**Product**
A self-assembly toy robot that wanders over a sheet of paper on felt-tip pens and draws rings.

**Who and why**
- For children of five and over, as a first science kit.
- The buyer is a science-kit brand supplying large toy chains, which reopen the price every year.
- 50,000 kits a year.

**What it must do**
- Draw in three colours at once, in rings at least 80 mm across.
- Let the child change the drawing by moving the pens at least 10 mm up or down by hand.
- Have a face that seems alive while it runs.
- Go together without tools or wet glue.

**Limits**
- At most 135 mm across, and 180 mm tall at any drawing setting.
- At most 160 g running, to spare the nibs.
- 3 V from household cells, 0.9 W running, at least 4 hours a set.
- A child's thumb pushes on the face with 10 N.
- Indoor use up to 35 °C. A blocked drive must not overheat.

**Must fit**
- The brand's stock pens: 9.8 mm barrel, 138 mm long without the cap, with ventilated caps to ISO 11540. The caps need a place while it draws.
- The range's flat carton, 160 x 260 x 45 mm.

**Standards**
- EN 71 toy safety. The cells sit behind a cover that needs a tool.

**Cost**
- 3.20 euros ex works, with pens and cells, and room to fall at each price review.

**Maker**
- A printer and converter of board. It can't crease a fold and has no plastics moulding.
- At most two minutes of bench labour a kit.

**Design reasoning**

**Making it wander**

The robot has to move on its own pens, within 0.9 W at 3 V. That is 0.3 A. Two geared motors with wheels would steer well, but two small motors of this class already draw 1.8 W, and they add gears to the cost. One motor with an off-centre weight needs no gears. It shakes the body, the nibs slip and hop, and the body creeps round.

Three pens are the legs, because three nibs always touch the paper. Rings of 80 mm need the nibs at a radius of at least 40 mm, and the 135 mm limit leaves room for about 55 mm. I choose 48 mm. Turning on the spot, that draws a 96 mm ring, and the wider stance resists tipping.

I want the turning force to exceed the robot's weight at the mass limit: 0.16 kg x 9.81 = 1.57 N. A steel slug of 10 x 4 mm with its bore 2.3 mm off centre has an unbalance of 4.9 g mm. At 6,000 rpm, or 628 rad/s, that gives 4.9e-6 x 628² = 1.9 N. An 8 mm slug with the same wall beside the bore gives only about 0.7 N.

The motor is a stock size 130 with plain bushes, rated at 0.6 mN m. The slug's middle hangs 7.5 mm beyond the front face, so over a 25 mm bearing span the front bush takes 1.9 x 32.5 / 25 = 2.5 N and the rear one 0.6 N. With a friction of 0.1 on a 1 mm shaft radius, that costs 0.3 mN m, half the rating.

The slug is sintered steel, pressed onto the shaft's knurl at the factory. The motor's rear bush is open, so a pin can back the shaft and the plastic end cap is spared the pressing force. The shaft points down, and the slug turns 3 mm under the lower deck. Pointing up, it would need the space where I want the battery.

**A body a child can push together**

A moulded plastic frame would need tools that the maker can't run and the price can't carry. Printed card, 2 mm thick, cut on a steel-rule die, suits this shop, packs flat and brings its own artwork. In return every piece must be flat, with plain slots and about 3 mm of board or more beside them.

Two decks stand one motor length apart, plus 0.5 mm for a foam pad. Three ribs push in from outside and cross-lap with both decks, which traps the motor without a fastener. The slots are 1.8 mm wide for 2 mm board, with mouths flared by 0.8 mm so that small hands find them. The ribs hang 19 mm below the lower deck. With the pens out, the robot rests on them and the slug stays 12 mm off the table.

The slug is wider than the motor's boss, so the lower deck has a keyhole. The slug drops through an 11 mm hole behind the seat, and the shaft slides forward along a 3 mm slot. The motor's front boss then locates in a 5.8 mm hole. The foam pad takes the shake: 2.5 N on about 170 mm², or 0.015 MPa. The rear boss has a flat, which sits in a matching hole in the upper deck and takes the motor's torque.

Between the ribs a finger could reach the slug. Stalled, its round side pushes a finger at a lever of 2.3 mm at most, so the motor's peak of 2 mN m gives 2 / 2.3 = 0.9 N, or more if the finger wedges. Two three-armed pieces of board therefore slot into the ribs as a guard: a ring about the slug, and a closed plate 3 mm under it. The plate alone would leave 10 mm below the deck, enough for a child's finger. With the ring halfway, each gap is 4 mm. The ring's 20 mm hole clears the slug, which swings out to 7.3 mm, by 2.7 mm. The guard goes on after the motor, so the slug keeps its way in through the keyhole.

The pens need to slide by hand yet hold under shaking. Clamps would add pieces, so the board itself grips: 9.6 mm holes in the lower deck and 9.7 mm in the upper, on a 9.8 mm barrel. If the card presses at 0.2 MPa with a friction of 0.3, the lower hole holds π x 9.8 x 2 x 0.2 x 0.3 = 3.7 N. I allow 1.2 N for a shaken leg. Ground tube punches keep these holes within 0.05 mm.

**A head full of battery**

Four hours at 0.3 A is 1.2 Ah. AAA cells give roughly 0.9 Ah at this current and AA cells about 2 Ah, so it is two AA cells. A bought holder of 68 x 33 x 19 mm brings the screwed lid, switch, fuse and anchored leads.

Between the decks, the holder would have to lie beside the motor, its middle 24 mm off the axis. Its 61 g would move the robot's balance 10 to 12 mm toward one side. On top it lies nearly central, at the price of a high centre of gravity. It becomes the inside of the head, on two foam pads that also lift it 1 mm clear of the motor's shaft end.

The die can't score, so the head is separate panels: a face, two sides and a cross piece, all tabbed into the upper deck. The face carries a bought googly eye, whose loose pupil moves when the robot shakes. Two small plies form a brow. The face's ears sit in slots in the sides and pass a thumb's push to them. If the ears bore only at their lower ends, 10 N at a 16 mm lever would bend the 24 mm of board beside the two brow slots, which nearly line up: 6 x 160 / (24 x 2²) = 10 MPa. The instructions therefore have the eye stuck on while the face lies flat.

The cross piece, or yoke, bridges the holder with 1 mm to spare and ties the sides together. Between face and yoke there are 32 mm, which takes the three pen caps side by side on the battery lid.

**Leads and a blocked motor**

The leads drop from the holder through a 10 mm hole in the upper deck, which passes the connector's socket. The keyed connector is stuck down between the decks, behind the motor and away from the slug. A 100 nF capacitor sits across the motor's tags.

The holder's 0.75 A fuse covers shorts, but a stalled motor may draw as little as 0.55 A. A second resettable fuse lies on the motor can and feels its heat. I estimate that it holds 0.32 A at 40 °C and trips by 0.5 A at 60 °C. That is a narrow margin over the running 0.3 A.

**Assembly and service**

The factory solders fuse, capacitor and leads, sticks on the motor's pad and presses on the slug. The child does the rest: eye and brow onto the face, motor into the lower deck, upper deck, guard, ribs, sides, face, battery holder, connector, cells, lid, yoke and pens. The guard's ring and plate are held under the deck by hand until the first rib takes them. To change cells, take out the caps, lift the yoke, undo the captive screw and slide the lid back.

**Checking it off**

- Width: met. The ribs stand 1 mm beyond the 120 mm deck, so everything lies in a 122 mm circle.
- Height: met while the upper deck grips the pens, 142 mm as set and 157 mm with the body raised 15 mm. Only the instructions stop a child there, and with the barrels pushed down level with the upper deck, by 34.5 mm, it stands about 176 mm. The deck grips them for up to 2 mm more, and at that limit it stands about 178 mm. This is why the eye sits low, 36 mm over the deck: 7 mm higher, the robot would stand 178 + 7 = 185 mm and miss by 5 mm. But the lower deck alone still holds pens whose end plugs are pushed level, by 42.5 mm, and the robot then stands 184 mm. That is a miss until the pens get a stop.
- Mass: met. I rate it at 128 g, which needs a light card of about 0.4 g/cm³. The 66 cm³ of board, guard included, in dense card at 0.7 g/cm³ would bring it to about 148 g, which still leaves 160 - 148 = 12 g.
- Three colours: met. Rings: 96 mm by geometry. The turning itself is to be tested.
- Pen setting: met with all three alike, 15 mm either way. With one pen 15 mm down and two 15 mm up, the body leans by atan(30 / 72) = 23 degrees and falls. A lower battery and a wider stance must together cure that. The grip, and how fast the holes loosen with use, are to be tested.
- Living face: left to the loose pupil, and to be tested.
- 3 V: met. 0.9 W is the motor's rating, and the running draw is to be tested. Four hours: about 6.7 by calculation, to be tested.
- Thumb push: to be tested, once the card's bending strength is known and set against the 10 MPa above. On the assembled head it also relies on friction in the tabs.
- Assembly: met for the body, without tools or wet glue. Whether small hands can hold the guard in place for the first rib is to be tested. The cells' cover needs a screwdriver, as the standard asks.
- Blocked drive and 35 °C: to be tested, given the fuse's narrow margin. In a 35 °C room the can reaches 40 °C after warming by only 5 °C, so its running temperature must be worked out first and the fuse chosen to suit.
- Pens and caps: they fit. The caps lie loose, and whether they hop out is to be tested.
- Carton: all the board covers about 33,000 mm² against a 41,600 mm² floor, and no single piece is too large. The full pack is to be tested.
- EN 71: the cells are behind a screw, and the guard's 4 mm gaps keep fingers off the slug from the side and from below. The rest is to be tested, above all whether a fingertip gets at the slug from above, through the keyhole. At 11 mm it is wide enough for one, so it needs a cover, which isn't in the model yet.
- Cost: not costed. The parts are still to be priced against 3.20 euros, with room to fall. Die-cut card, one ungeared stock motor, a stock holder and home assembly serve it.
- Bench labour: to be tested by timing.

The high battery is my main trade-off. I estimate the centre of gravity at 93 mm, with 24 mm to the nearest tipping edge, so the robot falls at about 14 degrees, and a degree or two sooner with the body raised 15 mm. It belongs on a flat table.

design.py (build123d, millimetres) builds the pieces and their assembly, and ends with product, the parts list, where each made piece names the folder of its shop programs. Its other words: bodies: what moves as one, the first standing still; joins: how the copies of a body hold; joints: a tree, each at 0 in the pose drawn; holds_by: the pair that keeps a setting, or hand, or load; lifted: off the floor for this move; stops: copies that meet at the end of a range; springs: their two ends; cables: drawn only; order: each copy with the way it comes from, and how far; show: about six seconds of the product at work; comes_out: pulls right out; slack: loose by nature, but captive; spins: how it spins; yearly: how many are made in a year; spec: the ratings, loads, sizes and flows of such a product; drives: what moves each axis; tools: tool points with their payload. Part 1 of 2:

FILE: design.py
"""Doodling robot: a slot-together board frame on three felt-tip pens, shaken by an off-centre weight."""

import math

from build123d import *


# Board
BOARD = 2
GRIP = 0.2
SNUG = 0.1
SLOT = BOARD - GRIP
LEAD_IN = 0.8  # at the mouth of each slot and the tip of each tab
TAB = 8
WEB_LEAST = 3  # of board beside a slot

# Motor, size 130, about its front face with the shaft along +z
MOTOR_D, MOTOR_FLATS, MOTOR_LENGTH = 20, 15, 25
END_CAP = 5
FRONT_BOSS_D, FRONT_BOSS_H = 6, 1.6
REAR_BOSS_D, REAR_BOSS_H, REAR_BOSS_FLAT = 10, 2, 4
SHAFT_D, SHAFT_OUT = 2, 9.5
KNURL_D, KNURL_LENGTH, KNURL_FROM_END, KNURL_TEETH, KNURL_TOOTH = 2.1, 3.5, 0.5, 12, 0.2
LANCE_W, LANCE_FROM, LANCE_TO, LANCE_R, LANCE_CUT = 8, 7, 15, 3, 0.6  # the tongue in each flat that holds the magnets
CAN_WALL, CAP_WALL, BUSH_PLAY, AIR_GAP = 0.5, 1.2, 0.02, 0.4
MAGNET_W, MAGNET_FROM, MAGNET_TO = 10, 4, 16
ARMATURE_D, ARMATURE_FROM, ARMATURE_TO, POLE_SHOE, WINDING_W, WINDING_OUT = 12.6, 6, 14, 1, 4.6, 2
COMMUTATOR_D, BRUSH_T, BRUSH_W = 3.6, 0.3, 1.6
MOTOR_TAG_X, MOTOR_TAG_DOWN, MOTOR_TAG_OUT, MOTOR_TAG_W, MOTOR_TAG_T = 4, 3, 4, 2, 0.4
CAPACITOR_D, CAPACITOR_T, CAPACITOR_LEG, CAPACITOR_DROP, CAPACITOR_THROUGH = 4, 2, 0.5, 4, 1.5
FUSE_D, FUSE_T, FUSE_PITCH, FUSE_LEG = 7.4, 3, 5.1, 0.5  # radial resettable fuses
MOTOR_FUSE_DROP, MOTOR_FUSE_TAIL_DROP, MOTOR_FUSE_TAIL = 13, 8, 4  # under the motor's tags
MOTOR_FUSE_Y = (MOTOR_FLATS + FUSE_T) / 2
CAPACITOR_Y = MOTOR_FUSE_Y + FUSE_T / 2
CAN_R = 1
MOTOR_PAD_T, MOTOR_PAD_PLAY = 0.5, 0.2

# Off-centre weight
WEIGHT_D, WEIGHT_T, WEIGHT_OFFSET = 10, 4, 2.3
WEIGHT_BORE_D, WEIGHT_EDGE, WEIGHT_LAND = 1.98, 0.2, 0.15

# Decks
LOWER_D, LOWER_Z = 120, 66
UPPER_D, LOBE_D, LOBE_BLEND = 88, 24, 2
FLOOR_Z = LOWER_Z + BOARD
MOTOR_Z = FLOOR_Z + MOTOR_PAD_T
UPPER_Z = MOTOR_Z + MOTOR_LENGTH
HEAD_Z = UPPER_Z + BOARD
LEGS = 3
PEN_R, PEN_ANGLE = 48, 90
RIB_ANGLE = PEN_ANGLE - 180 / LEGS
LEAD_HOLE_D, LEAD_HOLE_FORE = 10, 2  # passes the socket, and keeps clear of the rear pen's hole
KEYHOLE_D, KEYHOLE_Y, KEYHOLE_W = WEIGHT_D + 1, 14, SHAFT_D + 1  # the weight goes through behind the motor, and the shaft slides to its seat

# Ribs, by radius from the motor shaft
RIB_IN, RIB_OUT, RIB_FINGER = 30, 61, 33
RIB_BELOW, RIB_ABOVE = 19, 9
RIB_SHOULDER_R, RIB_CORNER_R = 21, 1.5
LOWER_LAP, UPPER_LAP = 45, 38  # where the slots of rib and deck meet

# Guard, a ring about the weight and a plate under it, by radius from the motor shaft
GUARD_HUB_D, GUARD_HOLE_D = 40, 20
GUARD_R, GUARD_ARM_W, GUARD_LAP = 40, 10, 35
GUARD_GAP = 4  # from deck to ring and from ring to plate, too low for a finger
GUARD_DROP = GUARD_GAP + BOARD

# Head, by height over the upper deck
HEAD_W, HEAD_H = 34, 32
HEAD_FRONT, HEAD_REAR = -30, 43
HEAD_CORNER_R = 1
SHOULDER_H, SHOULDER_R = 36, 3  # keeps the arch under 180 over the paper for as long as the upper deck grips the pens
ARCH_D = 20.5
BROW_H, BROW_T = 19, 2 * BOARD
BROW_OUT = WEB_LEAST  # the brow and the sides' front edges stand this far before the face
EAR_H, BROW_TAB = 12, 5
BROW_TAB_X = (BROW_TAB + WEB_LEAST) / 2
SIDE_X = (HEAD_W + BOARD) / 2
SIDE_TABS = (-14, 24)
FRONT_TAB_X = 8
YOKE_Y, YOKE_W, YOKE_TOP_W, YOKE_STEP_H, YOKE_CORNER_R = 5, 57, 53, 21, 2.5
YOKE_LAP, YOKE_PLAY = 25, 1
YOKE_TAB_X, YOKE_TAB = 24.5, 5

# Googly eye
EYE_D, PUPIL_D = 17, 9.5
EYE_BACK_T, PUPIL_T = 0.5, 0.5
DOME_FLANGE, DOME_WALL_H, DOME_RISE, DOME_T = 1.5, 1.5, 1.5, 0.3
DOME_ROOM_R = EYE_D / 2 - DOME_FLANGE - DOME_T
PUPIL_DROP = DOME_ROOM_R - PUPIL_D / 2  # it falls until it lies on the dome's upright wall

# Pens, by height over the paper
PEN_D, PEN_LENGTH = 9.8, 138
PEN_TRAVEL = 15  # the usual setting either way
NIB_D, NIB_OUT, NIB_TIP_R = 2.8, 4, 0.5
NIB_SHANK_D = 2.2  # its shoulder bears on the nose
NIB_LENGTH, NIB_VENT = 42, 0.5  # a groove along it lets air in as the ink goes out
NOSE_D, NOSE_ROOT_D, NOSE_TO = 3.8, 4.4, 10.5
CONE_D, CONE_FROM, CONE_ROOT_D, CONE_TO = 6.6, 11.5, 8.6, 31
LAND_FROM, LAND_STEP, BEAD_Z, BEAD_W, BEAD_D = 22, 0.1, 29, 1, 8.8  # the cap's land on the cone, and the bead that it clicks over
BARREL_FROM, BARREL_TO = 32, 130
BORE_D, CONE_WALL = 8, 1.1
PLUG_D, PLUG_R = 8.4, 3
PLUG_SPIGOT, PLUG_WALL = 8, 1.2
RESERVOIR_D, RESERVOIR_FROM, RESERVOIR_LEDGE = 6.2, 33, 0.3
DRAFT = 0.6

# Pen caps, from the mouth
PEN_CAP_D, PEN_CAP_LENGTH, PEN_CAP_BORE_D = 10.4, 33, 8.9
PEN_CAP_NUB_R, PEN_CAP_NUB_Z, PEN_CAP_NUB_BITE = 0.6, 1, 0.05  # three nubs click over the bead
CUP_FROM, CUP_D, CUP_BORE_D, CUP_FLOOR, CUP_RIB = 22, 5.8, 4.2, 0.8, 0.8  # the cup seals on the nose, and air passes round it
CAPS_Y, CAPS_PITCH = (HEAD_FRONT + BOARD + YOKE_Y - BOARD / 2) / 2, PEN_CAP_D + 0.2  # while the robot draws they lie in the head, between face and yoke

# Battery box, the stock covered holder for two AA cells, about the middle of its underside
CELL_D, CELL_LENGTH, NUB_D, NUB_H = 14.3, 50.3, 5.1, 1.2  # AA cell, IEC LR6
BOX_W, BOX_L, BOX_H, BOX_CORNER_R = 33, 68, 19, 2
BOX_PLAY = (HEAD_W - BOX_W) / 2  # to the face and to each side
WALL, LID_T, WEB, INSIDE_R = 1.2, 1.5, 1, 0.3
RIM = BOX_H - LID_T
CELL_X, SADDLE_H, SADDLE_Y, SADDLE_LIFT, CELL_PLAY = 7.5, 3, 14, 0.5, 0.15
CELL_Z = WALL + SADDLE_LIFT + CELL_D / 2
CONTACT_T, CONTACT_H, CONTACT_R, TERMINAL_W, DIMPLE_D, DIMPLE_H = 0.4, 12, 0.5, 13.5, 2, 0.8
BRIDGE_W = 2 * CELL_X + TERMINAL_W
POST_LAP, POST_OUT = 1, 1.2  # the posts that hold the contacts' edges
TAG_W, TAG_RISE, TAG_REACH, TAG_HOLE_D, TAG_BEND_R, TAG_PLAY = 2.6, 2, 5.5, 1, 0.5, 0.3
SPRING_D, SPRING_WIRE, SPRING_FITTED = 5, 0.5, 4.5  # 8 long when free, and 6 N on the cell
CONTACT_GAP = 0.2  # behind a contact
BRIDGE_Y = -BOX_L / 2 + WALL + CONTACT_GAP  # back of the bridge contact
TERMINAL_Y = BRIDGE_Y + 2 * CONTACT_T + SPRING_FITTED + CELL_LENGTH + DIMPLE_H  # back of the terminals
PARTITION_Y = TERMINAL_Y + CONTACT_GAP
BAY_FROM, BAY_TO = PARTITION_Y + WEB, BOX_L / 2 - WALL  # the switch bay
BAY_Y = (BAY_FROM + BAY_TO) / 2
TONGUE_W, TONGUE_T, TONGUE_REACH, LID_PLAY, LIP_L = 10, 1.1, 1.4, 0.2, 38
LID_SLIDE = TONGUE_REACH + LID_PLAY
SCREW_D, SCREW_LENGTH, SCREW_HEAD_D, SCREW_HEAD_H = 2.2, 12, 4.2, 1.8
NECK_D, NECK_LENGTH, SCREW_HOLE_D = 1.5, 7, 1.7  # the neck is free in the lid's hole, and the thread can't pass it
SCREW_X, BOSS_FROM, PILOT_D, PILOT_DEPTH, POCKET_W = 13, 10.6, 1.75, 11.5, 2.8
SWITCH_L, SWITCH_W, SWITCH_H, KNOB, KNOB_H, KNOB_PLAY, THROW = 10, 5, 5, 2, 5, 0.6, 2
PIN_D, PIN_LENGTH, PIN_PITCH = 0.8, 3, 2.5
FUSE_X, FUSE_Z, FUSE_TAIL_Z, FUSE_THROUGH = -11.2, 11, 6, 0.3
ANCHOR_FROM, ANCHOR_TO, ANCHOR_H = -10, 0, 3
PAD_L, PAD_W, PAD_T, PAD_R, PAD_Y = 26, 12, 1, 2, 15
BOX_Y, BOX_Z = HEAD_FRONT + BOARD + BOX_PLAY + BOX_L / 2, HEAD_Z + PAD_T

# Leads and their two-pole connector, JST PH pattern
WIRE_D, WIRE_HOLE_D, POLE_PITCH = 1.2, 1.4, 2
SOCKET_L, SOCKET_W, SOCKET_H = 12, 7.5, 5.4
JACK_L, JACK_W, JACK_H, JACK_IN, JACK_KEY = 6.85, 5.8, 3.6, 5, 1  # PHR-2 housing, 4.5 high over its key
POLE, POLE_LENGTH, JACK_GRIP = 0.5, 3.4, 0.04
SOCKET_X, SOCKET_Y = -2, 25  # its mouth
WIRE_BEND_R, LOOP_X, LOOP_RISE = 3 * WIRE_D, -20, 6  # the slack that lies between the decks
LEAD_HOLE_AT = (-(CELL_X + PIN_PITCH) / 2, BOX_Y + BAY_Y - LEAD_HOLE_FORE)

FROM_BASE = (Align.CENTER, Align.CENTER, Align.MIN)
FROM_TOP = (Align.CENTER, Align.CENTER, Align.MAX)
ON_EDGE = (Align.CENTER, Align.MIN)
FROM_LEFT = (Align.MIN, Align.CENTER)


def lap_slot(depth, under=GRIP):
    """An open slot with a flared mouth at the origin; it runs in along +x."""
    half = (BOARD - under) / 2
    side = [(-1, half + LEAD_IN), (0, half + LEAD_IN), (LEAD_IN, half), (depth, half)]
    with BuildSketch(mode=Mode.PRIVATE) as slot:
        Polygon(*side, *[(x, -y) for x, y in reversed(side)], align=None)
    return slot.sketch


def tab(width, length=BOARD):
    """A tab with a tapered tip; its root is at the origin and it points along -y."""
    half = width / 2
    side = [(half, 0), (half, LEAD_IN - length), (half - LEAD_IN, -length)]
    with BuildSketch(mode=Mode.PRIVATE) as tongue:
        Polygon(*[(-x, y) for x, y in side], *reversed(side), align=None)
    return tongue.sketch


def make_lower_deck():
    """Ground tube punches cut the pen holes within 0.05. Each grips all round, with 3 N or more, and the upper deck adds to it; a leg is shaken with 1.2 N."""
    slot = lap_slot(LOWER_D / 2 - LOWER_LAP)
    with BuildPart() as deck:
        with BuildSketch():
            Circle(LOWER_D / 2)
            Circle((FRONT_BOSS_D - GRIP) / 2, mode=Mode.SUBTRACT)
            Rectangle(KEYHOLE_W, KEYHOLE_Y, align=ON_EDGE, mode=Mode.SUBTRACT)
            with Locations((0, KEYHOLE_Y)):
                Circle(KEYHOLE_D / 2, mode=Mode.SUBTRACT)
            with PolarLocations(PEN_R, LEGS, PEN_ANGLE):
                Circle((PEN_D - GRIP) / 2, mode=Mode.SUBTRACT)
            with PolarLocations(LOWER_D / 2, LEGS, RIB_ANGLE):
                add(slot, rotation=180, mode=Mode.SUBTRACT)
        extrude(amount=BOARD)
    return deck.part


def keyed_boss(under=0):
    """The motor's rear boss, with its flat toward +y."""
    with BuildSketch(mode=Mode.PRIVATE) as boss:
        Circle((REAR_BOSS_D - under) / 2)
        with Locations((0, REAR_BOSS_FLAT - under / 2)):
            Rectangle(REAR_BOSS_D, REAR_BOSS_D, align=ON_EDGE, mode=Mode.SUBTRACT)
    return boss.sketch


def make_upper_deck():
    slot, boss_hole = lap_slot(UPPER_D / 2 - UPPER_LAP), keyed_boss(GRIP)
    with BuildPart() as deck:
        with BuildSketch() as plan:
            Circle(UPPER_D / 2)
            with PolarLocations(PEN_R, LEGS, PEN_ANGLE):
                Circle(LOBE_D / 2)
            fillet([v for v in plan.vertices() if math.isclose(math.hypot(v.X, v.Y), UPPER_D / 2, abs_tol=0.01) and abs(v.Y) > 1], LOBE_BLEND)
            with PolarLocations(PEN_R, LEGS, PEN_ANGLE):
                Circle((PEN_D - SNUG) / 2, mode=Mode.SUBTRACT)
            with PolarLocations(UPPER_D / 2, LEGS, RIB_ANGLE):
                add(slot, rotation=180, mode=Mode.SUBTRACT)
            add(boss_hole, mode=Mode.SUBTRACT)  # its flat takes the motor's torque
            with Locations(LEAD_HOLE_AT):
                Circle(LEAD_HOLE_D / 2, mode=Mode.SUBTRACT)
            with Locations([(side * SIDE_X, y) for side in (-1, 1) for y in SIDE_TABS]):
                Rectangle(SLOT, TAB, mode=Mode.SUBTRACT)
            with Locations([(side * FRONT_TAB_X, HEAD_FRONT + BOARD / 2) for side in (-1, 1)]):
                Rectangle(TAB, SLOT, mode=Mode.SUBTRACT)
            with Locations([(side * YOKE_TAB_X, YOKE_Y) for side in (-1, 1)]):
                Rectangle(YOKE_TAB, SLOT, mode=Mode.SUBTRACT)
        extrude(amount=BOARD)
    return deck.part


def make_rib():
    """x is the radius, y the height over the lower deck's underside."""
    upper = UPPER_Z - LOWER_Z + BOARD / 2
    top = HEAD_Z - LOWER_Z + RIB_ABOVE
    lower_slot, upper_slot = lap_slot(LOWER_LAP - RIB_IN), lap_slot(UPPER_LAP - RIB_FINGER)
    guard_slot = lap_slot(GUARD_LAP - RIB_IN)
    with BuildPart() as rib:
        with BuildSketch() as outline:
            Polygon((RIB_IN, -RIB_BELOW), (RIB_OUT, -RIB_BELOW), (RIB_OUT, top), (RIB_FINGER, top), (RIB_FINGER, upper - SLOT / 2),
                    (RIB_IN + LEAD_IN, upper - SLOT / 2), (RIB_IN, upper - SLOT / 2 - LEAD_IN), align=None)
            fillet(outline.vertices().group_by(Axis.Y)[-1].sort_by(Axis.X)[-1], RIB_SHOULDER_R)
            fillet([*outline.vertices().group_by(Axis.Y)[0], outline.vertices().group_by(Axis.Y)[-1].sort_by(Axis.X)[0]], RIB_CORNER_R)
            with Locations((RIB_IN, BOARD / 2)):
                add(lower_slot, mode=Mode.SUBTRACT)
            with Locations((RIB_IN, BOARD / 2 - GUARD_DROP), (RIB_IN, BOARD / 2 - 2 * GUARD_DROP)):
                add(guard_slot, mode=Mode.SUBTRACT)
            with Locations((RIB_FINGER, upper)):
                add(upper_slot, mode=Mode.SUBTRACT)
            with Locations((RIB_IN + LEAD_IN, upper - SLOT / 2)):  # the upper deck lies on an unbroken shoulder
                Rectangle(UPPER_LAP - RIB_IN, BOARD, align=(Align.MIN, Align.MAX))
        extrude(amount=BOARD)
    return rib.part


def make_guard_plate():
    """It closes the room of the weight from below. Its three arms cross-lap with the ribs"""
    slot = lap_slot(GUARD_R - GUARD_LAP)
    with BuildPart() as plate:
        with BuildSketch():
            Circle(GUARD_HUB_D / 2)
            with PolarLocations(0, LEGS, RIB_ANGLE):
                Rectangle(GUARD_R, GUARD_ARM_W, align=FROM_LEFT)
            with PolarLocations(GUARD_R, LEGS, RIB_ANGLE):
                add(slot, rotation=180, mode=Mode.SUBTRACT)
        extrude(amount=BOARD)
    return plate.part


def make_guard_ring():
    """The same outline, with a hole in which the weight turns. It keeps fingers out from the side"""
    plate = make_guard_plate()
    with BuildPart() as ring:
        add(plate)
        Cylinder(GUARD_HOLE_D / 2, BOARD, align=FROM_BASE, mode=Mode.SUBTRACT)
    return ring.part


def make_eye_plate():
    """The whole face, from the deck to the arch. Its ears lean on both sides, from under the eye up to beside its lower edge, and pass a thumb's push on to them."""
    foot = tab(TAB)
    with BuildPart() as plate:
        with BuildSketch() as outline:
            Rectangle(HEAD_W, SHOULDER_H, align=ON_EDGE)
            fillet(outline.vertices().group_by(Axis.Y)[-1], SHOULDER_R)
            chamfer(outline.vertices().group_by(Axis.Y)[0], LEAD_IN)
            with Locations((0, SHOULDER_H)):
                Circle(ARCH_D / 2)
            with Locations((0, HEAD_H - EAR_H)):
                Rectangle(HEAD_W + 2 * BOARD, EAR_H, align=ON_EDGE)
            with Locations((-FRONT_TAB_X, 0), (FRONT_TAB_X, 0)):
                add(foot)
            with Locations((BROW_TAB_X, BROW_H + BOARD / 2), (-BROW_TAB_X, BROW_H + BROW_T - BOARD / 2)):  # a slot for each ply of the brow
                Rectangle(BROW_TAB, SLOT, mode=Mode.SUBTRACT)
        extrude(amount=BOARD)
    return plate.part


def make_head_top():
    """One ply of the ledge across the face. Its cut edge is the white brow; y runs back from the face, and its tab ends flush inside, clear of the cells."""
    tongue = tab(BROW_TAB)
    with BuildPart() as top:
        with BuildSketch() as outline:
            with Locations((0, -BROW_OUT)):
                Rectangle(HEAD_W, BROW_OUT, align=ON_EDGE)
            fillet(outline.vertices().group_by(Axis.Y)[0], HEAD_CORNER_R)
            with Locations((BROW_TAB_X, 0)):
                add(tongue, rotation=180)
        extrude(amount=BOARD)
    return top.part


def make_head_side():
    """x runs from front to rear. Sides and face are separate panels, as the die can't score a fold"""
    foot, yoke_slot, ear_slot = tab(TAB), lap_slot(HEAD_H - YOKE_LAP), lap_slot(EAR_H, SNUG)
    with BuildPart() as side:
        with BuildSketch() as outline:
            with Locations((HEAD_FRONT - BROW_OUT, 0)):
                Rectangle(HEAD_REAR - HEAD_FRONT + BROW_OUT, HEAD_H, align=Align.MIN)
            fillet(outline.vertices().group_by(Axis.Y)[-1], HEAD_CORNER_R)
            with Locations([(y, 0) for y in SIDE_TABS]):
                add(foot)
            with Locations((YOKE_Y, HEAD_H)):
                add(yoke_slot, rotation=-90, mode=Mode.SUBTRACT)
            with Locations((HEAD_FRONT + BOARD / 2, HEAD_H)):
                add(ear_slot, rotation=-90, mode=Mode.SUBTRACT)
        extrude(amount=BOARD)
    return side.part


def make_yoke():
    """The winged cross piece that bridges the battery box and braces both sides. It lifts off by hand for a change of cells."""
    foot, slot = tab(YOKE_TAB), lap_slot(YOKE_LAP)
    step = (YOKE_W - YOKE_TOP_W) / 2
    wing = [(YOKE_W / 2, 0), (YOKE_W / 2, YOKE_STEP_H), (YOKE_TOP_W / 2, YOKE_STEP_H + step), (YOKE_TOP_W / 2, HEAD_H)]
    with BuildPart() as yoke:
        with BuildSketch() as outline:
            Polygon(*wing, *[(-x, y) for x, y in reversed(wing)], align=None)
            fillet(outline.vertices().group_by(Axis.Y)[-1], YOKE_CORNER_R)
            Rectangle(2 * SIDE_X, PAD_T + BOX_H + YOKE_PLAY, align=ON_EDGE, mode=Mode.SUBTRACT)
            with Locations((-SIDE_X, 0), (SIDE_X, 0)):
                add(slot, rotation=90, mode=Mode.SUBTRACT)
            with Locations((-YOKE_TAB_X, 0), (YOKE_TAB_X, 0)):
                add(foot)
        extrude(amount=BOARD)
    return yoke.part


def make_eye_back():
    with BuildPart() as back:
        Cylinder(EYE_D / 2, EYE_BACK_T, align=FROM_BASE)
    return back.part


def make_pupil():
    with BuildPart() as pupil:
        Cylinder(PUPIL_D / 2, PUPIL_T, align=FROM_BASE)
    return pupil.part


def dome_form(wall=0):
    """The room under the dome, a crown on an upright wall, grown by wall."""
    crown = (DOME_ROOM_R ** 2 + DOME_RISE ** 2) / (2 * DOME_RISE)
    with BuildPart(mode=Mode.PRIVATE) as form:
        with BuildSketch(Plane.XZ):
            with Locations((0, DOME_WALL_H + DOME_RISE - crown)):
                Circle(crown + wall)
            Rectangle(DOME_ROOM_R + wall, EYE_D, align=Align.MIN, mode=Mode.INTERSECT)
        revolve(axis=Axis.Z)
    return form.part


def make_eye_dome():
    """Its flange is sealed to the back. The wall stands upright, so that the pupil rolls on it and can't wedge."""
    outside, inside = dome_form(DOME_T), dome_form()
    with BuildPart() as dome:
        Cylinder(EYE_D / 2, DOME_T, align=FROM_BASE)
        add(outside)
        add(inside, mode=Mode.SUBTRACT)
    return dome.part


def barrel_bore():
    """The room inside the barrel, from the nib seat to the plug seat."""
    seat = BARREL_TO - PLUG_SPIGOT
    bottom = BORE_D / 2 - (seat - RESERVOIR_FROM) * math.tan(math.radians(DRAFT))
    nib = NIB_SHANK_D / 2
    with BuildPart(mode=Mode.PRIVATE) as bore:
        with BuildSketch(Plane.XZ):
            Polygon((0, NIB_OUT), (nib, NIB_OUT), (nib, CONE_FROM), (CONE_D / 2 - CONE_WALL, CONE_FROM + CONE_WALL),
                    (RESERVOIR_D / 2 - RESERVOIR_LEDGE, RESERVOIR_FROM), (bottom, RESERVOIR_FROM), (BORE_D / 2, seat),
                    (BORE_D / 2, BARREL_TO), (0, BARREL_TO), align=None)
        revolve(axis=Axis.Z)
    return bore.part


def make_barrel():
    bore = barrel_bore()
    land = (CONE_D + (CONE_ROOT_D - CONE_D) * (LAND_FROM - CONE_FROM) / (CONE_TO - CONE_FROM)) / 2
    with BuildPart() as barrel:
        with BuildSketch(Plane.XZ) as profile:
            Polygon((0, NIB_OUT), (NOSE_D / 2, NIB_OUT), (NOSE_ROOT_D / 2, NOSE_TO), (CONE_D / 2, CONE_FROM), (land, LAND_FROM), (land + LAND_STEP, LAND_FROM),
                    (CONE_ROOT_D / 2, CONE_TO), (PEN_D / 2, BARREL_FROM), (PEN_D / 2, BARREL_TO), (0, BARREL_TO), align=None)
            fillet(profile.vertices().group_by(Axis.Y)[-1].sort_by(Axis.X)[-1], 0.5)
            with Locations(((BEAD_D - BEAD_W) / 2, BEAD_Z)):
                Circle(BEAD_W / 2)
        revolve(axis=Axis.Z)
        add(bore, mode=Mode.SUBTRACT)
    return barrel.part


def make_plug():
    """The pen's end plug, with its shoulder on z = 0."""
    high, spigot, slope = PEN_LENGTH - BARREL_TO, BORE_D / 2, math.tan(math.radians(DRAFT))
    hollow = spigot - PLUG_WALL
    with BuildPart() as plug:
        with BuildSketch(Plane.XZ) as profile:
            Polygon((hollow, -PLUG_SPIGOT), (spigot, -PLUG_SPIGOT), (spigot, 0), (PLUG_D / 2, 0), (PLUG_D / 2 - high * slope, high), (0, high),
                    (0, high - PLUG_WALL), (hollow, high - PLUG_WALL), align=None)
            fillet(profile.vertices().group_by(Axis.Y)[-1].sort_by(Axis.X)[-1], PLUG_R)
            fillet([v for v in profile.vertices() if v.X > 0.1 and math.isclose(v.Y, high - PLUG_WALL)], PLUG_R - PLUG_WALL)
        revolve(axis=Axis.Z)
    return plug.part


def make_cap():
    """The pen's ventilated cap, ISO 11540: an open sleeve, and in it on three ribs the cup that shuts the nib in"""
    with BuildPart() as cap:
        Cylinder(PEN_CAP_D / 2, PEN_CAP_LENGTH, align=FROM_BASE)
        fillet(cap.edges().group_by(Axis.Z)[-1], 0.5)
        Cylinder(PEN_CAP_BORE_D / 2, PEN_CAP_LENGTH, align=FROM_BASE, mode=Mode.SUBTRACT)
        with BuildSketch(Plane.XY.offset(CUP_FROM)):
            Circle(CUP_D / 2)
            with PolarLocations(0, 3):
                Rectangle((PEN_CAP_BORE_D + PEN_CAP_D) / 4, CUP_RIB, align=FROM_LEFT)
        extrude(amount=PEN_CAP_LENGTH - CUP_FROM)
        with Locations((0, 0, CUP_FROM)):
            Cylinder(CUP_BORE_D / 2, PEN_CAP_LENGTH - CUP_FROM - CUP_FLOOR, align=FROM_BASE, mode=Mode.SUBTRACT)
        with Locations((0, 0, PEN_CAP_NUB_Z)), PolarLocations(BEAD_D / 2 - PEN_CAP_NUB_BITE + PEN_CAP_NUB_R, 3):
            Sphere(PEN_CAP_NUB_R, rotation=(0, 0, 30))
        with BuildSketch():  # the outside stays smooth
            Circle(PEN_CAP_D)
            Circle(PEN_CAP_D / 2, mode=Mode.SUBTRACT)
        extrude(amount=2 * PEN_CAP_NUB_Z, mode=Mode.SUBTRACT)
    return cap.part


def make_nib():
    with BuildPart() as nib:
        with BuildSketch(Plane.XZ) as profile:
            Polygon((0, 0), (NIB_TIP_R, 0), (NIB_D / 2, NIB_OUT - NIB_VENT), (NIB_D / 2, NIB_OUT), (NIB_SHANK_D / 2, NIB_OUT),
                    (NIB_SHANK_D / 2, NIB_LENGTH - NIB_SHANK_D), (NIB_TIP_R, NIB_LENGTH), (0, NIB_LENGTH), align=None)
            fillet(profile.vertices().group_by(Axis.Y)[0].sort_by(Axis.X)[-1], NIB_TIP_R)
        revolve(axis=Axis.Z)
        with Locations((0, NIB_SHANK_D / 2 - NIB_VENT, NIB_OUT - NIB_VENT)):
            Box(NIB_VENT, NIB_D, NIB_LENGTH, align=(Align.CENTER, Align.MIN, Align.MIN), mode=Mode.SUBTRACT)
    return nib.part


def make_reservoir():
    with BuildPart() as reservoir:
        Cylinder(RESERVOIR_D / 2, BARREL_TO - PLUG_SPIGOT - RESERVOIR_FROM, align=FROM_BASE)
        Cylinder(NIB_SHANK_D / 2, NIB_LENGTH - RESERVOIR_FROM, align=FROM_BASE, mode=Mode.SUBTRACT)
    return reservoir.part


def motor_section(wall=0):
    with BuildSketch(mode=Mode.PRIVATE) as section:
        Circle(MOTOR_D / 2 - wall)
        Rectangle(MOTOR_D, MOTOR_FLATS - 2 * wall, mode=Mode.INTERSECT)
    return section.sketch


def make_motor_can():
    """The drawn can with its two magnets and its front bush."""
    section, room = motor_section(), motor_section(CAN_WALL)
    with BuildPart() as can:
        with BuildSketch():
            add(section)
        extrude(amount=END_CAP - MOTOR_LENGTH)
        fillet(can.edges().group_by(Axis.Z)[-1], CAN_R)
        Cylinder(FRONT_BOSS_D / 2, FRONT_BOSS_H, align=FROM_BASE)
        chamfer(can.edges().group_by(Axis.Z)[-1], 0.3)
        with BuildSketch(Plane.XY.offset(-2 * CAN_WALL)):
            add(room)
        extrude(amount=-MOTOR_LENGTH, mode=Mode.SUBTRACT)
        with BuildSketch(Plane.XY.offset(-MAGNET_FROM)):
            add(section)
            Rectangle(MOTOR_D, MAGNET_W, mode=Mode.INTERSECT)
            Circle(ARMATURE_D / 2 + AIR_GAP, mode=Mode.SUBTRACT)
        extrude(amount=MAGNET_FROM - MAGNET_TO)
        Cylinder(SHAFT_D / 2 + BUSH_PLAY, MOTOR_LENGTH, mode=Mode.SUBTRACT)
        for side in (-1, 1):
            with BuildSketch(Plane.XZ.offset(side * MOTOR_FLATS / 2)):
                with Locations((0, -LANCE_FROM)):
                    RectangleRounded(LANCE_W, 2 * (LANCE_TO - LANCE_FROM), LANCE_R)
                    RectangleRounded(LANCE_W - 2 * LANCE_CUT, 2 * (LANCE_TO - LANCE_FROM - LANCE_CUT), LANCE_R - LANCE_CUT, mode=Mode.SUBTRACT)
                    Rectangle(LANCE_W, LANCE_TO, align=ON_EDGE, mode=Mode.SUBTRACT)
            extrude(amount=-side * CAN_WALL, mode=Mode.SUBTRACT)
    return can.part


def make_motor_end_cap():
    """The cap with the rear bush, two brushes and their solder tags. The bush is open, so that the press for the weight backs the shaft and spares the cap"""
    section, room, boss = motor_section(), motor_section(CAP_WALL), keyed_boss()
    with BuildPart() as cap:
        with BuildSketch(Plane.XY.offset(-MOTOR_LENGTH)):
            add(section)
        extrude(amount=END_CAP)
        with BuildSketch(Plane.XY.offset(CAP_WALL - MOTOR_LENGTH)):
            add(room)
        extrude(amount=END_CAP, mode=Mode.SUBTRACT)
        with BuildSketch(Plane.XY.offset(-MOTOR_LENGTH)):
            add(boss)
        extrude(amount=-REAR_BOSS_H)
        chamfer(cap.edges().group_by(Axis.Z)[0], 0.3)
        with Locations((0, 0, MOTOR_TAG_DOWN - MOTOR_LENGTH)):
            with Locations((0, MOTOR_FLATS / 2)), GridLocations(2 * MOTOR_TAG_X, 0, 2, 1):
                Box(MOTOR_TAG_W, MOTOR_TAG_OUT, MOTOR_TAG_T, align=(Align.CENTER, Align.MIN, Align.MAX))
            with Locations((0, MOTOR_FUSE_Y), (0, CAPACITOR_Y)), GridLocations(2 * MOTOR_TAG_X, 0, 2, 1):
                Cylinder(CAPACITOR_LEG / 2 + BUSH_PLAY, 4 * MOTOR_TAG_T, mode=Mode.SUBTRACT)
            with Locations((0, -COMMUTATOR_D / 2)), GridLocations(COMMUTATOR_D + BRUSH_T, 0, 2, 1):
                Box(BRUSH_T, (MOTOR_FLATS + COMMUTATOR_D) / 2, BRUSH_W, align=(Align.CENTER, Align.MIN, Align.CENTER))
        with Locations((0, 0, -MOTOR_LENGTH)):
            Cylinder(SHAFT_D / 2 + BUSH_PLAY, 2 * REAR_BOSS_H, mode=Mode.SUBTRACT)
    return cap.part


def make_motor_rotor():
    """Shaft with a straight knurl at its end, three wound poles and the commutator. With the commutator against the cap, the shaft ends flush with the rear boss"""
    with BuildPart() as rotor:
        with Locations((0, 0, -MOTOR_LENGTH - REAR_BOSS_H)):
            Cylinder(SHAFT_D / 2, REAR_BOSS_H + MOTOR_LENGTH + SHAFT_OUT, align=FROM_BASE)
        chamfer(rotor.edges().group_by(Axis.Z)[-1], 0.2)
        with BuildSketch(Plane.XY.offset(SHAFT_OUT - KNURL_FROM_END)):
            with PolarLocations(KNURL_D / 2 - KNURL_TOOTH, KNURL_TEETH):
                RegularPolygon(KNURL_TOOTH, 4)
        extrude(amount=-KNURL_LENGTH)
        with Locations((0, 0, CAP_WALL - MOTOR_LENGTH)):
            Cylinder(COMMUTATOR_D / 2, MOTOR_LENGTH - CAP_WALL - 2 * CAN_WALL - AIR_GAP, align=FROM_BASE)
        with BuildSketch(Plane.XY.offset(-ARMATURE_FROM)):
            Circle(ARMATURE_D / 2)
            Circle(ARMATURE_D / 2 - POLE_SHOE, mode=Mode.SUBTRACT)
            with PolarLocations(ARMATURE_D / 2, 3, 60):
                Rectangle(3 * POLE_SHOE, 2 * POLE_SHOE, mode=Mode.SUBTRACT)
        extrude(amount=ARMATURE_FROM - ARMATURE_TO)
        with Locations((0, 0, -(ARMATURE_FROM + ARMATURE_TO) / 2)), PolarLocations(SHAFT_D / 2, 3):
            Box(ARMATURE_D / 2 - POLE_SHOE - SHAFT_D / 2, WINDING_W, ARMATURE_TO - ARMATURE_FROM + 2 * WINDING_OUT, align=(Align.MIN, Align.CENTER, Align.CENTER))
    return rotor.part


def make_capacitor():
    """A ceramic disc whose legs pass through the motor's tags at z = 0."""
    with BuildPart() as capacitor:
        with Locations((0, 0, -CAPACITOR_DROP)):
            Cylinder(CAPACITOR_D / 2, CAPACITOR_T, rotation=(90, 0, 0))
        fillet(capacitor.edges().filter_by(GeomType.CIRCLE), 0.7)
        with BuildLine(Plane.XZ):
            FilletPolyline((-MOTOR_TAG_X, CAPACITOR_THROUGH), (-MOTOR_TAG_X, -CAPACITOR_DROP), (MOTOR_TAG_X, -CAPACITOR_DROP), (MOTOR_TAG_X, CAPACITOR_THROUGH), radius=1)
        with BuildSketch(Plane.XY.offset(CAPACITOR_THROUGH)):
            with Locations((-MOTOR_TAG_X, 0)):
                Circle(CAPACITOR_LEG / 2)
        sweep()
    return capacitor.part


def make_motor_fuse():
    """It lies on the can's rear flat and takes its heat. One leg passes through the motor's tag at z = 0, the other is bent back to the red lead"""
    with BuildPart() as fuse:
        with Locations((-FUSE_PITCH / 2, 0, -MOTOR_FUSE_DROP)):
            Cylinder(FUSE_D / 2, FUSE_T, rotation=(90, 0, 0))
        fillet(fuse.edges().filter_by(GeomType.CIRCLE), 0.6)
        with Locations((0, 0, -MOTOR_FUSE_DROP)):
            Cylinder(FUSE_LEG / 2, MOTOR_FUSE_DROP + CAPACITOR_THROUGH, align=FROM_BASE)
        with BuildLine(Plane.YZ.offset(-FUSE_PITCH)):
            FilletPolyline((0, -MOTOR_FUSE_DROP), (0, -MOTOR_FUSE_TAIL_DROP), (MOTOR_FUSE_TAIL, -MOTOR_FUSE_TAIL_DROP), radius=2 * FUSE_LEG)
        with BuildSketch(Plane.XY.offset(-MOTOR_FUSE_DROP)):
            with Locations((-FUSE_PITCH, 0)):
                Circle(FUSE_LEG / 2)
        sweep()
    return fuse.part


def make_motor_pad():
    """Double-sided foam tape between the can's face and the deck. It takes the 2.5 N of shake, and the boss only locates"""
    face = motor_section(CAN_R)
    with BuildPart() as pad:
        with BuildSketch():
            add(face)
            Circle(FRONT_BOSS_D / 2 + MOTOR_PAD_PLAY, mode=Mode.SUBTRACT)
        extrude(amount=MOTOR_PAD_T)
    return pad.part


def make_weight():
    """An off-centre slug: 4.9 g mm, or 1.9 N at 6,000 rpm. The factory presses it onto the knurl, flush with the shaft's end"""
    with BuildPart() as weight:
        with BuildSketch(Plane.XZ):
            rim = [(WEIGHT_D / 2 - WEIGHT_LAND - WEIGHT_EDGE, 0), (WEIGHT_D / 2 - WEIGHT_LAND, WEIGHT_EDGE), (WEIGHT_D / 2, WEIGHT_EDGE)]
            Polygon((0, 0), *rim, *[(r, WEIGHT_T - z) for r, z in reversed(rim)], (0, WEIGHT_T), align=None)
        revolve(axis=Axis.Z)
        with BuildSketch(Plane.XZ.offset(WEIGHT_OFFSET)):
            mouth = [(WEIGHT_BORE_D / 2 + WEIGHT_LAND + WEIGHT_EDGE, 0), (WEIGHT_BORE_D / 2 + WEIGHT_LAND, WEIGHT_EDGE), (WEIGHT_BORE_D / 2, WEIGHT_EDGE)]
            Polygon((0, 0), *mouth, *[(r, WEIGHT_T - z) for r, z in reversed(mouth)], (0, WEIGHT_T), align=None)
        revolve(axis=Axis((0, -WEIGHT_OFFSET, 0), (0, 0, 1)), mode=Mode.SUBTRACT)
    return weight.part


def cell_room():
    """The room of the two cells; posts at its corners and on the partition take the contacts."""
    front = -BOX_L / 2 + WALL
    post_front, post_rear = BRIDGE_Y + CONTACT_T + POST_OUT, TERMINAL_Y - CONTACT_T - POST_OUT
    with BuildPart(mode=Mode.PRIVATE) as room:
        with BuildSketch(Plane.XY.offset(RIM)):
            with Locations((0, front)):
                Rectangle(BRIDGE_W - 2 * POST_LAP, PARTITION_Y - front, align=ON_EDGE)
            with Locations((0, post_front)):
                Rectangle(BOX_W - 2 * WALL, post_rear - post_front, align=ON_EDGE)
            with Locations((0, post_rear)):
                Rectangle(2 * (CELL_X - TERMINAL_W / 2 + POST_LAP), BOX_L, align=ON_EDGE, mode=Mode.SUBTRACT)
        extrude(amount=WALL - RIM)
    return room.part


def switch_bay():
    """The end compartment, with four posts that carry the switch and a way for a lead between them."""
    with BuildPart(mode=Mode.PRIVATE) as bay:
        with BuildSketch(Plane.XY.offset(RIM)):
            with Locations((WALL - BOX_W / 2, BAY_Y)):
                Rectangle(BOX_W / 2 - WALL + BOSS_FROM, BAY_TO - BAY_FROM, align=FROM_LEFT)
            with Locations((0, BAY_Y)), GridLocations(SWITCH_L, BAY_TO - BAY_FROM, 2, 2):
                Rectangle(2 * WEB, BAY_TO - BAY_FROM - 2 * WIRE_D, mode=Mode.SUBTRACT)
        extrude(amount=WALL - RIM)
    return bay.part


def make_battery_case():
    """For two AA cells, IEC LR6"""
    rooms, contact_depth = [cell_room(), switch_bay()], RIM - CELL_Z + CONTACT_H / 2
    with BuildPart() as case:
        with BuildSketch(Plane.XY.offset(RIM)):
            RectangleRounded(BOX_W, BOX_L, BOX_CORNER_R)
        extrude(amount=-RIM)
        with BuildSketch(Plane.XY.offset(RIM)):  # the front wall rises to the lid's face
            RectangleRounded(BOX_W, BOX_L, BOX_CORNER_R)
            with Locations((0, -BOX_L / 2)):
                Rectangle(BOX_W, WALL, align=ON_EDGE, mode=Mode.INTERSECT)
        extrude(amount=LID_T)
        add(rooms, mode=Mode.SUBTRACT)
        with Locations((0, -BOX_L / 2, RIM + LID_PLAY)):  # window for the lid's tongue
            Box(TONGUE_W + 2 * LID_PLAY, 3 * WALL, TONGUE_T + 2 * LID_PLAY, align=FROM_TOP, mode=Mode.SUBTRACT)
        with BuildSketch(Plane.XZ.offset(-SADDLE_Y), Plane.XZ.offset(SADDLE_Y)):  # saddles
            with Locations((0, WALL)):
                Rectangle(BOX_W - WALL, SADDLE_H, align=ON_EDGE)
            with Locations((-CELL_X, CELL_Z + CELL_PLAY), (CELL_X, CELL_Z + CELL_PLAY)):
                Circle(CELL_D / 2 + CELL_PLAY, mode=Mode.SUBTRACT)
        extrude(amount=WALL / 2, both=True)
        with Locations((0, BRIDGE_Y + CONTACT_T / 2, RIM)):
            Box(BRIDGE_W, CONTACT_T, contact_depth, align=FROM_TOP, mode=Mode.SUBTRACT)
        with Locations([(side * CELL_X, TERMINAL_Y - CONTACT_T / 2, RIM) for side in (-1, 1)]):
            Box(TERMINAL_W, CONTACT_T, contact_depth, align=FROM_TOP, mode=Mode.SUBTRACT)
        with Locations([(side * CELL_X, PARTITION_Y + WEB / 2, RIM) for side in (-1, 1)]):  # notches for the solder tags
            Box(TAG_W + 2 * TAG_PLAY, 2 * WEB, RIM - CELL_Z - CONTACT_H / 2, align=FROM_TOP, mode=Mode.SUBTRACT)
        with Locations((0, BAY_Y, RIM)):
            Box(SWITCH_L, SWITCH_W, SWITCH_H, align=FROM_TOP, mode=Mode.SUBTRACT)
        with BuildSketch(Plane.XY.offset(RIM)):  # the undone screw's thread hangs here, and slides back with the lid
            with Locations((SCREW_X, BAY_Y + LID_SLIDE / 2)):
                SlotCenterToCenter(LID_SLIDE, POCKET_W, rotation=90)
        extrude(amount=LID_T - NECK_LENGTH, mode=Mode.SUBTRACT)
        with Locations((SCREW_X, BAY_Y, RIM)):
            Hole(PILOT_D / 2, PILOT_DEPTH)
        with BuildSketch():  # the screw boss is cored from below
            with Locations(((BOX_W / 2 + BOSS_FROM) / 2, BAY_Y)):
                Rectangle(BOX_W / 2 - BOSS_FROM - 2 * WALL, BAY_TO - BAY_FROM)
        extrude(amount=RIM - PILOT_DEPTH - WALL, mode=Mode.SUBTRACT)
        with Locations((-CELL_X, BAY_Y, 0), (-PIN_PITCH, BAY_Y, 0)):  # lead holes
            Cylinder(WIRE_HOLE_D / 2, WALL, align=FROM_BASE, mode=Mode.SUBTRACT)
    return case.part


def make_battery_lid():
    """Its underside is z = 0. It slides forward into the case's window and is held by one captive screw"""
    front = -BOX_L / 2 + WALL + LID_PLAY
    with BuildPart() as lid:
        with BuildSketch():
            RectangleRounded(BOX_W, BOX_L, BOX_CORNER_R)
            with Locations((0, front)):
                Rectangle(BOX_W, BOX_L, align=ON_EDGE, mode=Mode.INTERSECT)
            with Locations((SCREW_X, BAY_Y)):
                Circle(SCREW_HOLE_D / 2, mode=Mode.SUBTRACT)
            with Locations((0, BAY_Y - TONGUE_REACH / 2)):  # window for the switch knob
                RectangleRounded(KNOB + THROW + 2 * KNOB_PLAY, KNOB + TONGUE_REACH + 2 * KNOB_PLAY, INSIDE_R, mode=Mode.SUBTRACT)
        extrude(amount=LID_T)
        with BuildSketch():
            with Locations((0, front - TONGUE_REACH)):
                Rectangle(TONGUE_W, 2 * TONGUE_REACH, align=ON_EDGE)
            with GridLocations(BOX_W - 2 * (WALL + LID_PLAY) - WEB, 0, 2, 1):  # lips inside the side walls
                Rectangle(WEB, LIP_L)
            with GridLocations(0, 2 * SADDLE_Y, 1, 2):  # ribs that keep the cells in their saddles
                Rectangle(BOX_W - 2 * (WALL + LID_PLAY), WEB)
        extrude(amount=-TONGUE_T)
        chamfer(lid.edges().filter_by(Axis.X).group_by(Axis.Y)[0].sort_by(Axis.Z)[-1], 0.3)
    return lid.part


def dimple():
    """The raised face of an emboss and the hollow behind it, on a contact whose back is z = 0."""
    root = DIMPLE_D / 2 + DIMPLE_H
    with BuildPart(mode=Mode.PRIVATE) as hollow:
        Cone(root, DIMPLE_D / 2, DIMPLE_H, align=FROM_BASE)
    return Pos(0, 0, CONTACT_T) * hollow.part, hollow.part


def make_bridge_contact():
    """Joins the two cells in series. It is rigid: the coil springs give the pressure"""
    raised, hollow = dimple()
    with BuildPart() as bridge:
        with BuildSketch():
            RectangleRounded(BRIDGE_W, CONTACT_H, CONTACT_R)
        extrude(amount=CONTACT_T)
        with Locations((-CELL_X, 0), (CELL_X, 0)):
            add(raised)
            add(hollow, mode=Mode.SUBTRACT)
    return bridge.part


def make_terminal():
    """An end contact, its solder tag bent back through the partition"""
    raised, hollow = dimple()
    top = CONTACT_H / 2 + TAG_RISE
    with BuildPart() as terminal:
        with BuildSketch():
            RectangleRounded(TERMINAL_W, CONTACT_H, CONTACT_R)
        extrude(amount=CONTACT_T)
        add(raised)
        add(hollow, mode=Mode.SUBTRACT)
        with BuildSketch(Plane.YZ) as tag:
            Polygon((CONTACT_H / 2, 0), (top - CONTACT_T, 0), (top - CONTACT_T, -TAG_REACH), (top, -TAG_REACH), (top, CONTACT_T), (CONTACT_H / 2, CONTACT_T), align=None)
            fillet(tag.vertices().sort_by_distance((top - CONTACT_T, 0, 0))[0], TAG_BEND_R)
            fillet(tag.vertices().sort_by_distance((top, CONTACT_T, 0))[0], TAG_BEND_R + CONTACT_T)
        extrude(amount=TAG_W / 2, both=True)
        with Locations((0, top, TERMINAL_Y - BAY_Y)):
            Cylinder(TAG_HOLE_D / 2, 4 * CONTACT_T, rotation=(90, 0, 0), mode=Mode.SUBTRACT)
    return terminal.part


def make_contact_spring():
    with BuildPart() as spring:
        Cylinder(SPRING_D / 2, SPRING_FITTED, align=FROM_BASE)
        Cylinder(SPRING_D / 2 - SPRING_WIRE, SPRING_FITTED, align=FROM_BASE, mode=Mode.SUBTRACT)
    return spring.part


def make_cell():
    with BuildPart() as cell:
        Cylinder(CELL_D / 2, CELL_LENGTH - NUB_H, align=FROM_BASE)
        fillet(cell.edges().filter_by(GeomType.CIRCLE), 0.5)
        Cylinder(NUB_D / 2, CELL_LENGTH, align=FROM_BASE)
    return cell.part


def make_switch():
    """The slide switch's body; its face is z = 0."""
    with BuildPart() as switch:
        Box(SWITCH_L, SWITCH_W, SWITCH_H, align=FROM_TOP)
        Box(KNOB + THROW, KNOB, KNOB, align=FROM_TOP, mode=Mode.SUBTRACT)
        with Locations((0, 0, -SWITCH_H)), GridLocations(PIN_PITCH, 0, 3, 1):
            Cylinder(PIN_D / 2, PIN_LENGTH, align=FROM_TOP)
    return switch.part


def make_switch_knob():
    with BuildPart() as knob:
        with Locations((0, 0, -KNOB)):
            Box(KNOB, KNOB, KNOB + KNOB_H, align=FROM_BASE)
        chamfer(knob.edges().group_by(Axis.Z)[-1], 0.3)
    return knob.part


def make_fuse():
    """In the box's heights, about the minus tag: one leg is bent up through the tag, the other down to the black lead"""
    middle, top = FUSE_X + CELL_X, CELL_Z + CONTACT_H / 2 + TAG_RISE + FUSE_THROUGH
    with BuildPart() as fuse:
        with Locations((middle, 0, FUSE_Z)):
            Cylinder(FUSE_D / 2, FUSE_T, rotation=(90, 0, 0))
        fillet(fuse.edges().filter_by(GeomType.CIRCLE), 0.6)
        for root, end in ((FUSE_Z + FUSE_PITCH / 2, top), (FUSE_Z - FUSE_PITCH / 2, FUSE_TAIL_Z)):
            with BuildLine(Plane.XZ):
                FilletPolyline((0, end), (0, root), (middle, root), radius=2 * FUSE_LEG)
            with BuildSketch(Plane.XY.offset(end)):
                Circle(FUSE_LEG / 2)
            sweep()
    return fuse.part


def make_lead_anchor():
    """A block moulded onto both leads. It lies on the floor of the switch bay, so that a pull doesn't reach the solder"""
    bay = switch_bay()
    with BuildPart() as anchor:
        with Locations(((ANCHOR_FROM + ANCHOR_TO) / 2, BAY_Y, WALL)):
            Box(ANCHOR_TO - ANCHOR_FROM, BAY_TO - BAY_FROM, ANCHOR_H, align=FROM_BASE)
        add(bay, mode=Mode.INTERSECT)
        with Locations((-CELL_X, BAY_Y, WALL), (-PIN_PITCH, BAY_Y, WALL)):
            Cylinder(WIRE_D / 2, ANCHOR_H, align=FROM_BASE, mode=Mode.SUBTRACT)
    return anchor.part


def make_screw():
    """Waisted, so that it stays in the lid"""
    with BuildPart() as screw:
        Cylinder(SCREW_HEAD_D / 2, SCREW_HEAD_H, align=FROM_BASE)
        fillet(screw.edges().group_by(Axis.Z)[-1], 0.8)
        Cylinder(NECK_D / 2, NECK_LENGTH, align=FROM_TOP)
        with Locations((0, 0, -NECK_LENGTH)):
            Cylinder(SCREW_D / 2, SCREW_LENGTH - NECK_LENGTH, align=FROM_TOP)
        chamfer(screw.edges().group_by(Axis.Z)[0], 0.3)
        with Locations((0, 0, SCREW_HEAD_H)):
            Box(2.2, 0.5, 1, align=FROM_TOP, mode=Mode.SUBTRACT)
            Box(0.5, 2.2, 1, align=FROM_TOP, mode=Mode.SUBTRACT)
    return screw.part


def make_pad():
    """Double-sided foam tape under the battery box"""
    with BuildPart() as pad:
        with BuildSketch():
            RectangleRounded(PAD_L, PAD_W, PAD_R)
        extrude(amount=PAD_T)
    return pad.part


def make_socket_pad():
    """Double-sided foam tape that keeps the connector from hopping on its leads"""
    with BuildPart() as pad:
        with BuildSketch():
            RectangleRounded(SOCKET_L, SOCKET_W, PAD_R)
        extrude(amount=PAD_T)
    return pad.part


def make_lead_socket():
    """Its mouth is x = 0 and opens toward +x; a groove keys the plug."""
    with BuildPart() as socket:
        Box(SOCKET_L, SOCKET_W, SOCKET_H, align=(Align.MAX, Align.CENTER, Align.CENTER))
        chamfer(socket.edges().filter_by(Axis.X), 0.4)
        Box(2 * JACK_IN, JACK_W, JACK_H, mode=Mode.SUBTRACT)
        with Locations((0, 0, JACK_H / 2)):
            Box(2 * JACK_IN, JACK_KEY, SOCKET_H, align=FROM_BASE, mode=Mode.SUBTRACT)
        with Locations((-JACK_IN, 0, 0)), GridLocations(0, POLE_PITCH, 1, 2):
            Box(POLE_LENGTH, POLE, POLE, align=(Align.MIN, Align.CENTER, Align.CENTER))
    return socket.part


def make_lead_plug():
    with BuildPart() as plug:
        with Locations((-JACK_IN, 0, 0)):
            Box(JACK_L, JACK_W + JACK_GRIP, JACK_H, align=(Align.MIN, Align.CENTER, Align.CENTER))
        chamfer(plug.edges().group_by(Axis.X)[0], 0.3)
        with Locations((1 - JACK_IN, 0, JACK_H / 2)):
            Box(JACK_L - 1, JACK_KEY, (SOCKET_H - JACK_H) / 2, align=(Align.MIN, Align.CENTER, Align.MIN))
        with Locations((-JACK_IN, 0, 0)), GridLocations(0, POLE_PITCH, 1, 2):
            Box(POLE_LENGTH + 0.5, POLE, POLE, align=(Align.MIN, Align.CENTER, Align.CENTER), mode=Mode.SUBTRACT)
    return plug.part


def upright(y):
    """A board that faces the front, with its middle plane at y and its foot on the upper deck."""
    return Location(Plane((0, y + BOARD / 2, HEAD_Z), x_dir=(1, 0, 0), z_dir=(0, -1, 0)))


def in_box(x, y, z, way=1):
    """A place in the battery box, with z of the piece toward the rear (1) or the front (-1)."""
    return Location(Plane((x, BOX_Y + y, BOX_Z + z), x_dir=(-way, 0, 0), z_dir=(0, way, 0)))

PEN_ANGLES = [PEN_ANGLE + k * 360 / LEGS for k in range(LEGS)]
RIB_ANGLES = [RIB_ANGLE + k * 360 / LEGS for k in range(LEGS)]
PEN_AT = {colour: (PEN_R * math.cos(math.radians(a)), PEN_R * math.sin(math.radians(a)), 0) for colour, a in zip(("Green", "Yellow", "Orange"), PEN_ANGLES)}
MOTOR_TAG_Z = UPPER_Z - MOTOR_TAG_DOWN
SOCKET_Z = FLOOR_Z + PAD_T + SOCKET_H / 2

if __name__ == "__main__":
    rib, head_side, head_top, pad = make_rib(), make_head_side(), make_head_top(), make_pad()
    barrel, plug, nib, reservoir, cap = make_barrel(), make_plug(), make_nib(), make_reservoir(), make_cap()
    terminal, spring, cell = make_terminal(), make_contact_spring(), make_cell()
    motor = Location((0, 0, MOTOR_Z), (0, 180, 0))
    eye = Location(Plane((0, HEAD_FRONT, HEAD_Z + SHOULDER_H), x_dir=(1, 0, 0), z_dir=(0, -1, 0)))
    box = Pos(0, BOX_Y, BOX_Z)
    stowed = Location((-PEN_CAP_LENGTH / 2, CAPS_Y, BOX_Z + BOX_H + PEN_CAP_D / 2), (0, 90, 0))
    green, yellow, orange = (Pos(at) for at in PEN_AT.values())
    assembly = Compound(children=[
        Pos(0, 0, LOWER_Z) * make_lower_deck(),  # Lower deck-1
        Pos(0, 0, UPPER_Z) * make_upper_deck(),  # Upper deck-1
        *[Rot(0, 0, a) * Location((0, BOARD / 2, LOWER_Z), (90, 0, 0)) * rib for a in RIB_ANGLES],  # Rib
        Pos(0, 0, LOWER_Z - GUARD_DROP) * make_guard_ring(),  # Guard ring-1
        Pos(0, 0, LOWER_Z - 2 * GUARD_DROP) * make_guard_plate(),  # Guard plate-1
        upright(HEAD_FRONT + BOARD / 2) * make_eye_plate(),  # Eye plate-1
        *[Location(Plane.YZ) * Pos(0, HEAD_Z, side * SIDE_X - BOARD / 2) * head_side for side in (-1, 1)],  # Head side
        Pos(0, HEAD_FRONT, HEAD_Z + BROW_H) * head_top,  # Head top-1
        Location((0, HEAD_FRONT, HEAD_Z + BROW_H + BROW_T), (0, 180, 0)) * head_top,  # Head top-2
        upright(YOKE_Y) * make_yoke(),  # Yoke-1
        eye * make_eye_back(),  # Eye back-1
        eye * Pos(0, -PUPIL_DROP, EYE_BACK_T) * make_pupil(),  # Pupil-1
        eye * Pos(0, 0, EYE_BACK_T) * make_eye_dome(),  # Eye dome-1
        motor * make_motor_can(),  # Motor can-1
        motor * make_motor_end_cap(),  # Motor end cap-1
        motor * make_motor_rotor(),  # Motor rotor-1
        Pos(0, CAPACITOR_Y, MOTOR_TAG_Z) * make_capacitor(),  # Capacitor-1
        Pos(MOTOR_TAG_X, MOTOR_FUSE_Y, MOTOR_TAG_Z) * make_motor_fuse(),  # Motor fuse-1
        Pos(0, 0, FLOOR_Z) * make_motor_pad(),  # Motor pad-1
        Pos(0, WEIGHT_OFFSET, MOTOR_Z - SHAFT_OUT) * make_weight(),  # Weight-1
        *[Pos(0, BOX_Y + way * PAD_Y, HEAD_Z) * pad for way in (-1, 1)],  # Pad
        box * make_battery_case(),  # Battery case-1
        box * Pos(0, 0, RIM) * make_battery_lid(),  # Battery lid-1
        box * Pos(SCREW_X, BAY_Y, BOX_H) * make_screw(),  # Lid screw-1
        in_box(0, BRIDGE_Y, CELL_Z) * make_bridge_contact(),  # Bridge contact-1
        *[in_box(side * CELL_X, TERMINAL_Y, CELL_Z, -1) * terminal for side in (1, -1)],  # Terminal
        in_box(CELL_X, BRIDGE_Y + CONTACT_T, CELL_Z) * spring,  # Contact spring-1
        in_box(-CELL_X, TERMINAL_Y - CONTACT_T, CELL_Z, -1) * spring,  # Contact spring-2
        in_box(CELL_X, BRIDGE_Y + CONTACT_T + SPRING_FITTED, CELL_Z) * cell,  # Cell-1
        in_box(-CELL_X, TERMINAL_Y - CONTACT_T - SPRING_FITTED, CELL_Z, -1) * cell,  # Cell-2
        box * Pos(0, BAY_Y, RIM) * make_switch(),  # Switch-1
        box * Pos(THROW / 2, BAY_Y, RIM) * make_switch_knob(),  # Switch knob-1
        box * Pos(-CELL_X - (TAG_HOLE_D - FUSE_LEG) / 2, BAY_Y, 0) * make_fuse(),  # Fuse-1
        box * make_lead_anchor(),  # Lead anchor-1
        Pos(SOCKET_X - SOCKET_L / 2, SOCKET_Y, FLOOR_Z) * make_socket_pad(),  # Socket pad-1
        Pos(SOCKET_X, SOCKET_Y, SOCKET_Z) * make_lead_socket(),  # Lead socket-1
        Pos(SOCKET_X, SOCKET_Y, SOCKET_Z) * make_lead_plug(),  # Lead plug-1
        green * barrel,  # Green barrel-1
        yellow * barrel,  # Yellow barrel-1
        orange * barrel,  # Orange barrel-1
        green * Pos(0, 0, BARREL_TO) * plug,  # Green plug-1
        yellow * Pos(0, 0, BARREL_TO) * plug,  # Yellow plug-1
        orange * Pos(0, 0, BARREL_TO) * plug,  # Orange plug-1
        green * nib,  # Green nib-1
        yellow * nib,  # Yellow nib-1
        orange * nib,  # Orange nib-1
        *[pen * Pos(0, 0, RESERVOIR_FROM) * reservoir for pen in (green, yellow, orange)],  # Reservoir
        Pos(0, -CAPS_PITCH) * stowed * cap,  # Green cap-1
        stowed * cap,  # Yellow cap-1
        Pos(0, CAPS_PITCH) * stowed * cap,  # Orange cap-1
    ])

UP, DOWN, LEFT, RIGHT, FRONT, REAR = [0, 0, 1], [0, 0, -1], [-1, 0, 0], [1, 0, 0], [0, -1, 0], [0, 1, 0]
PEN_COLOURS = {"Green": ("#14a873", "#123d26"), "Yellow": ("#ecd21c", "#e0b020"), "Orange": ("#f2680f", "#c42a1e")}
MOTOR, EYE = "DC motor, size 130, knurled shaft, 3 V 0.9 W", f"googly eye {EYE_D} mm, self-adhesive"
PEN = f"felt-tip pen {PEN_D} x {PEN_LENGTH}, washable ink"
HOLDER = f"battery holder 2 x AA, {BOX_L} x {BOX_W} x {BOX_H}, with captive-screw lid, slide switch 6 V 2 A, fuse 0.75 A and leads"
HOLDER_PARTS = ["Battery case-1", "Bridge contact-1", "Terminal-1", "Terminal-2", "Contact spring-1", "Contact spring-2", "Switch-1", "Switch knob-1", "Fuse-1", "Lead anchor-1"]
CAPS = [f"{colour} cap-1" for colour in PEN_AT]
WIRE_Y, TAG_Z, PIN_Z = BOX_Y + BAY_Y, BOX_Z + CELL_Z + CONTACT_H / 2 + TAG_RISE - CONTACT_T, BOX_Z + RIM - SWITCH_H - PIN_LENGTH
LINK_Z, RED_Y, BLACK_Y = PIN_Z - LOOP_RISE, SOCKET_Y - POLE_PITCH / 2, SOCKET_Y + POLE_PITCH / 2
SOCKET_BACK, JACK_BACK, MOTOR_TAG_END = SOCKET_X - SOCKET_L, SOCKET_X + JACK_L - JACK_IN, MOTOR_FLATS / 2 + MOTOR_TAG_OUT
FUSE_TAIL = (MOTOR_TAG_X - FUSE_PITCH, MOTOR_FUSE_Y + MOTOR_FUSE_TAIL, MOTOR_TAG_Z - MOTOR_FUSE_TAIL_DROP)


def board(folder, colour):
    """The board comes printed and is cut afterwards, so its edges stay white"""
    return {"folder": folder, "material": "card", "finish": f"{colour} paint"}
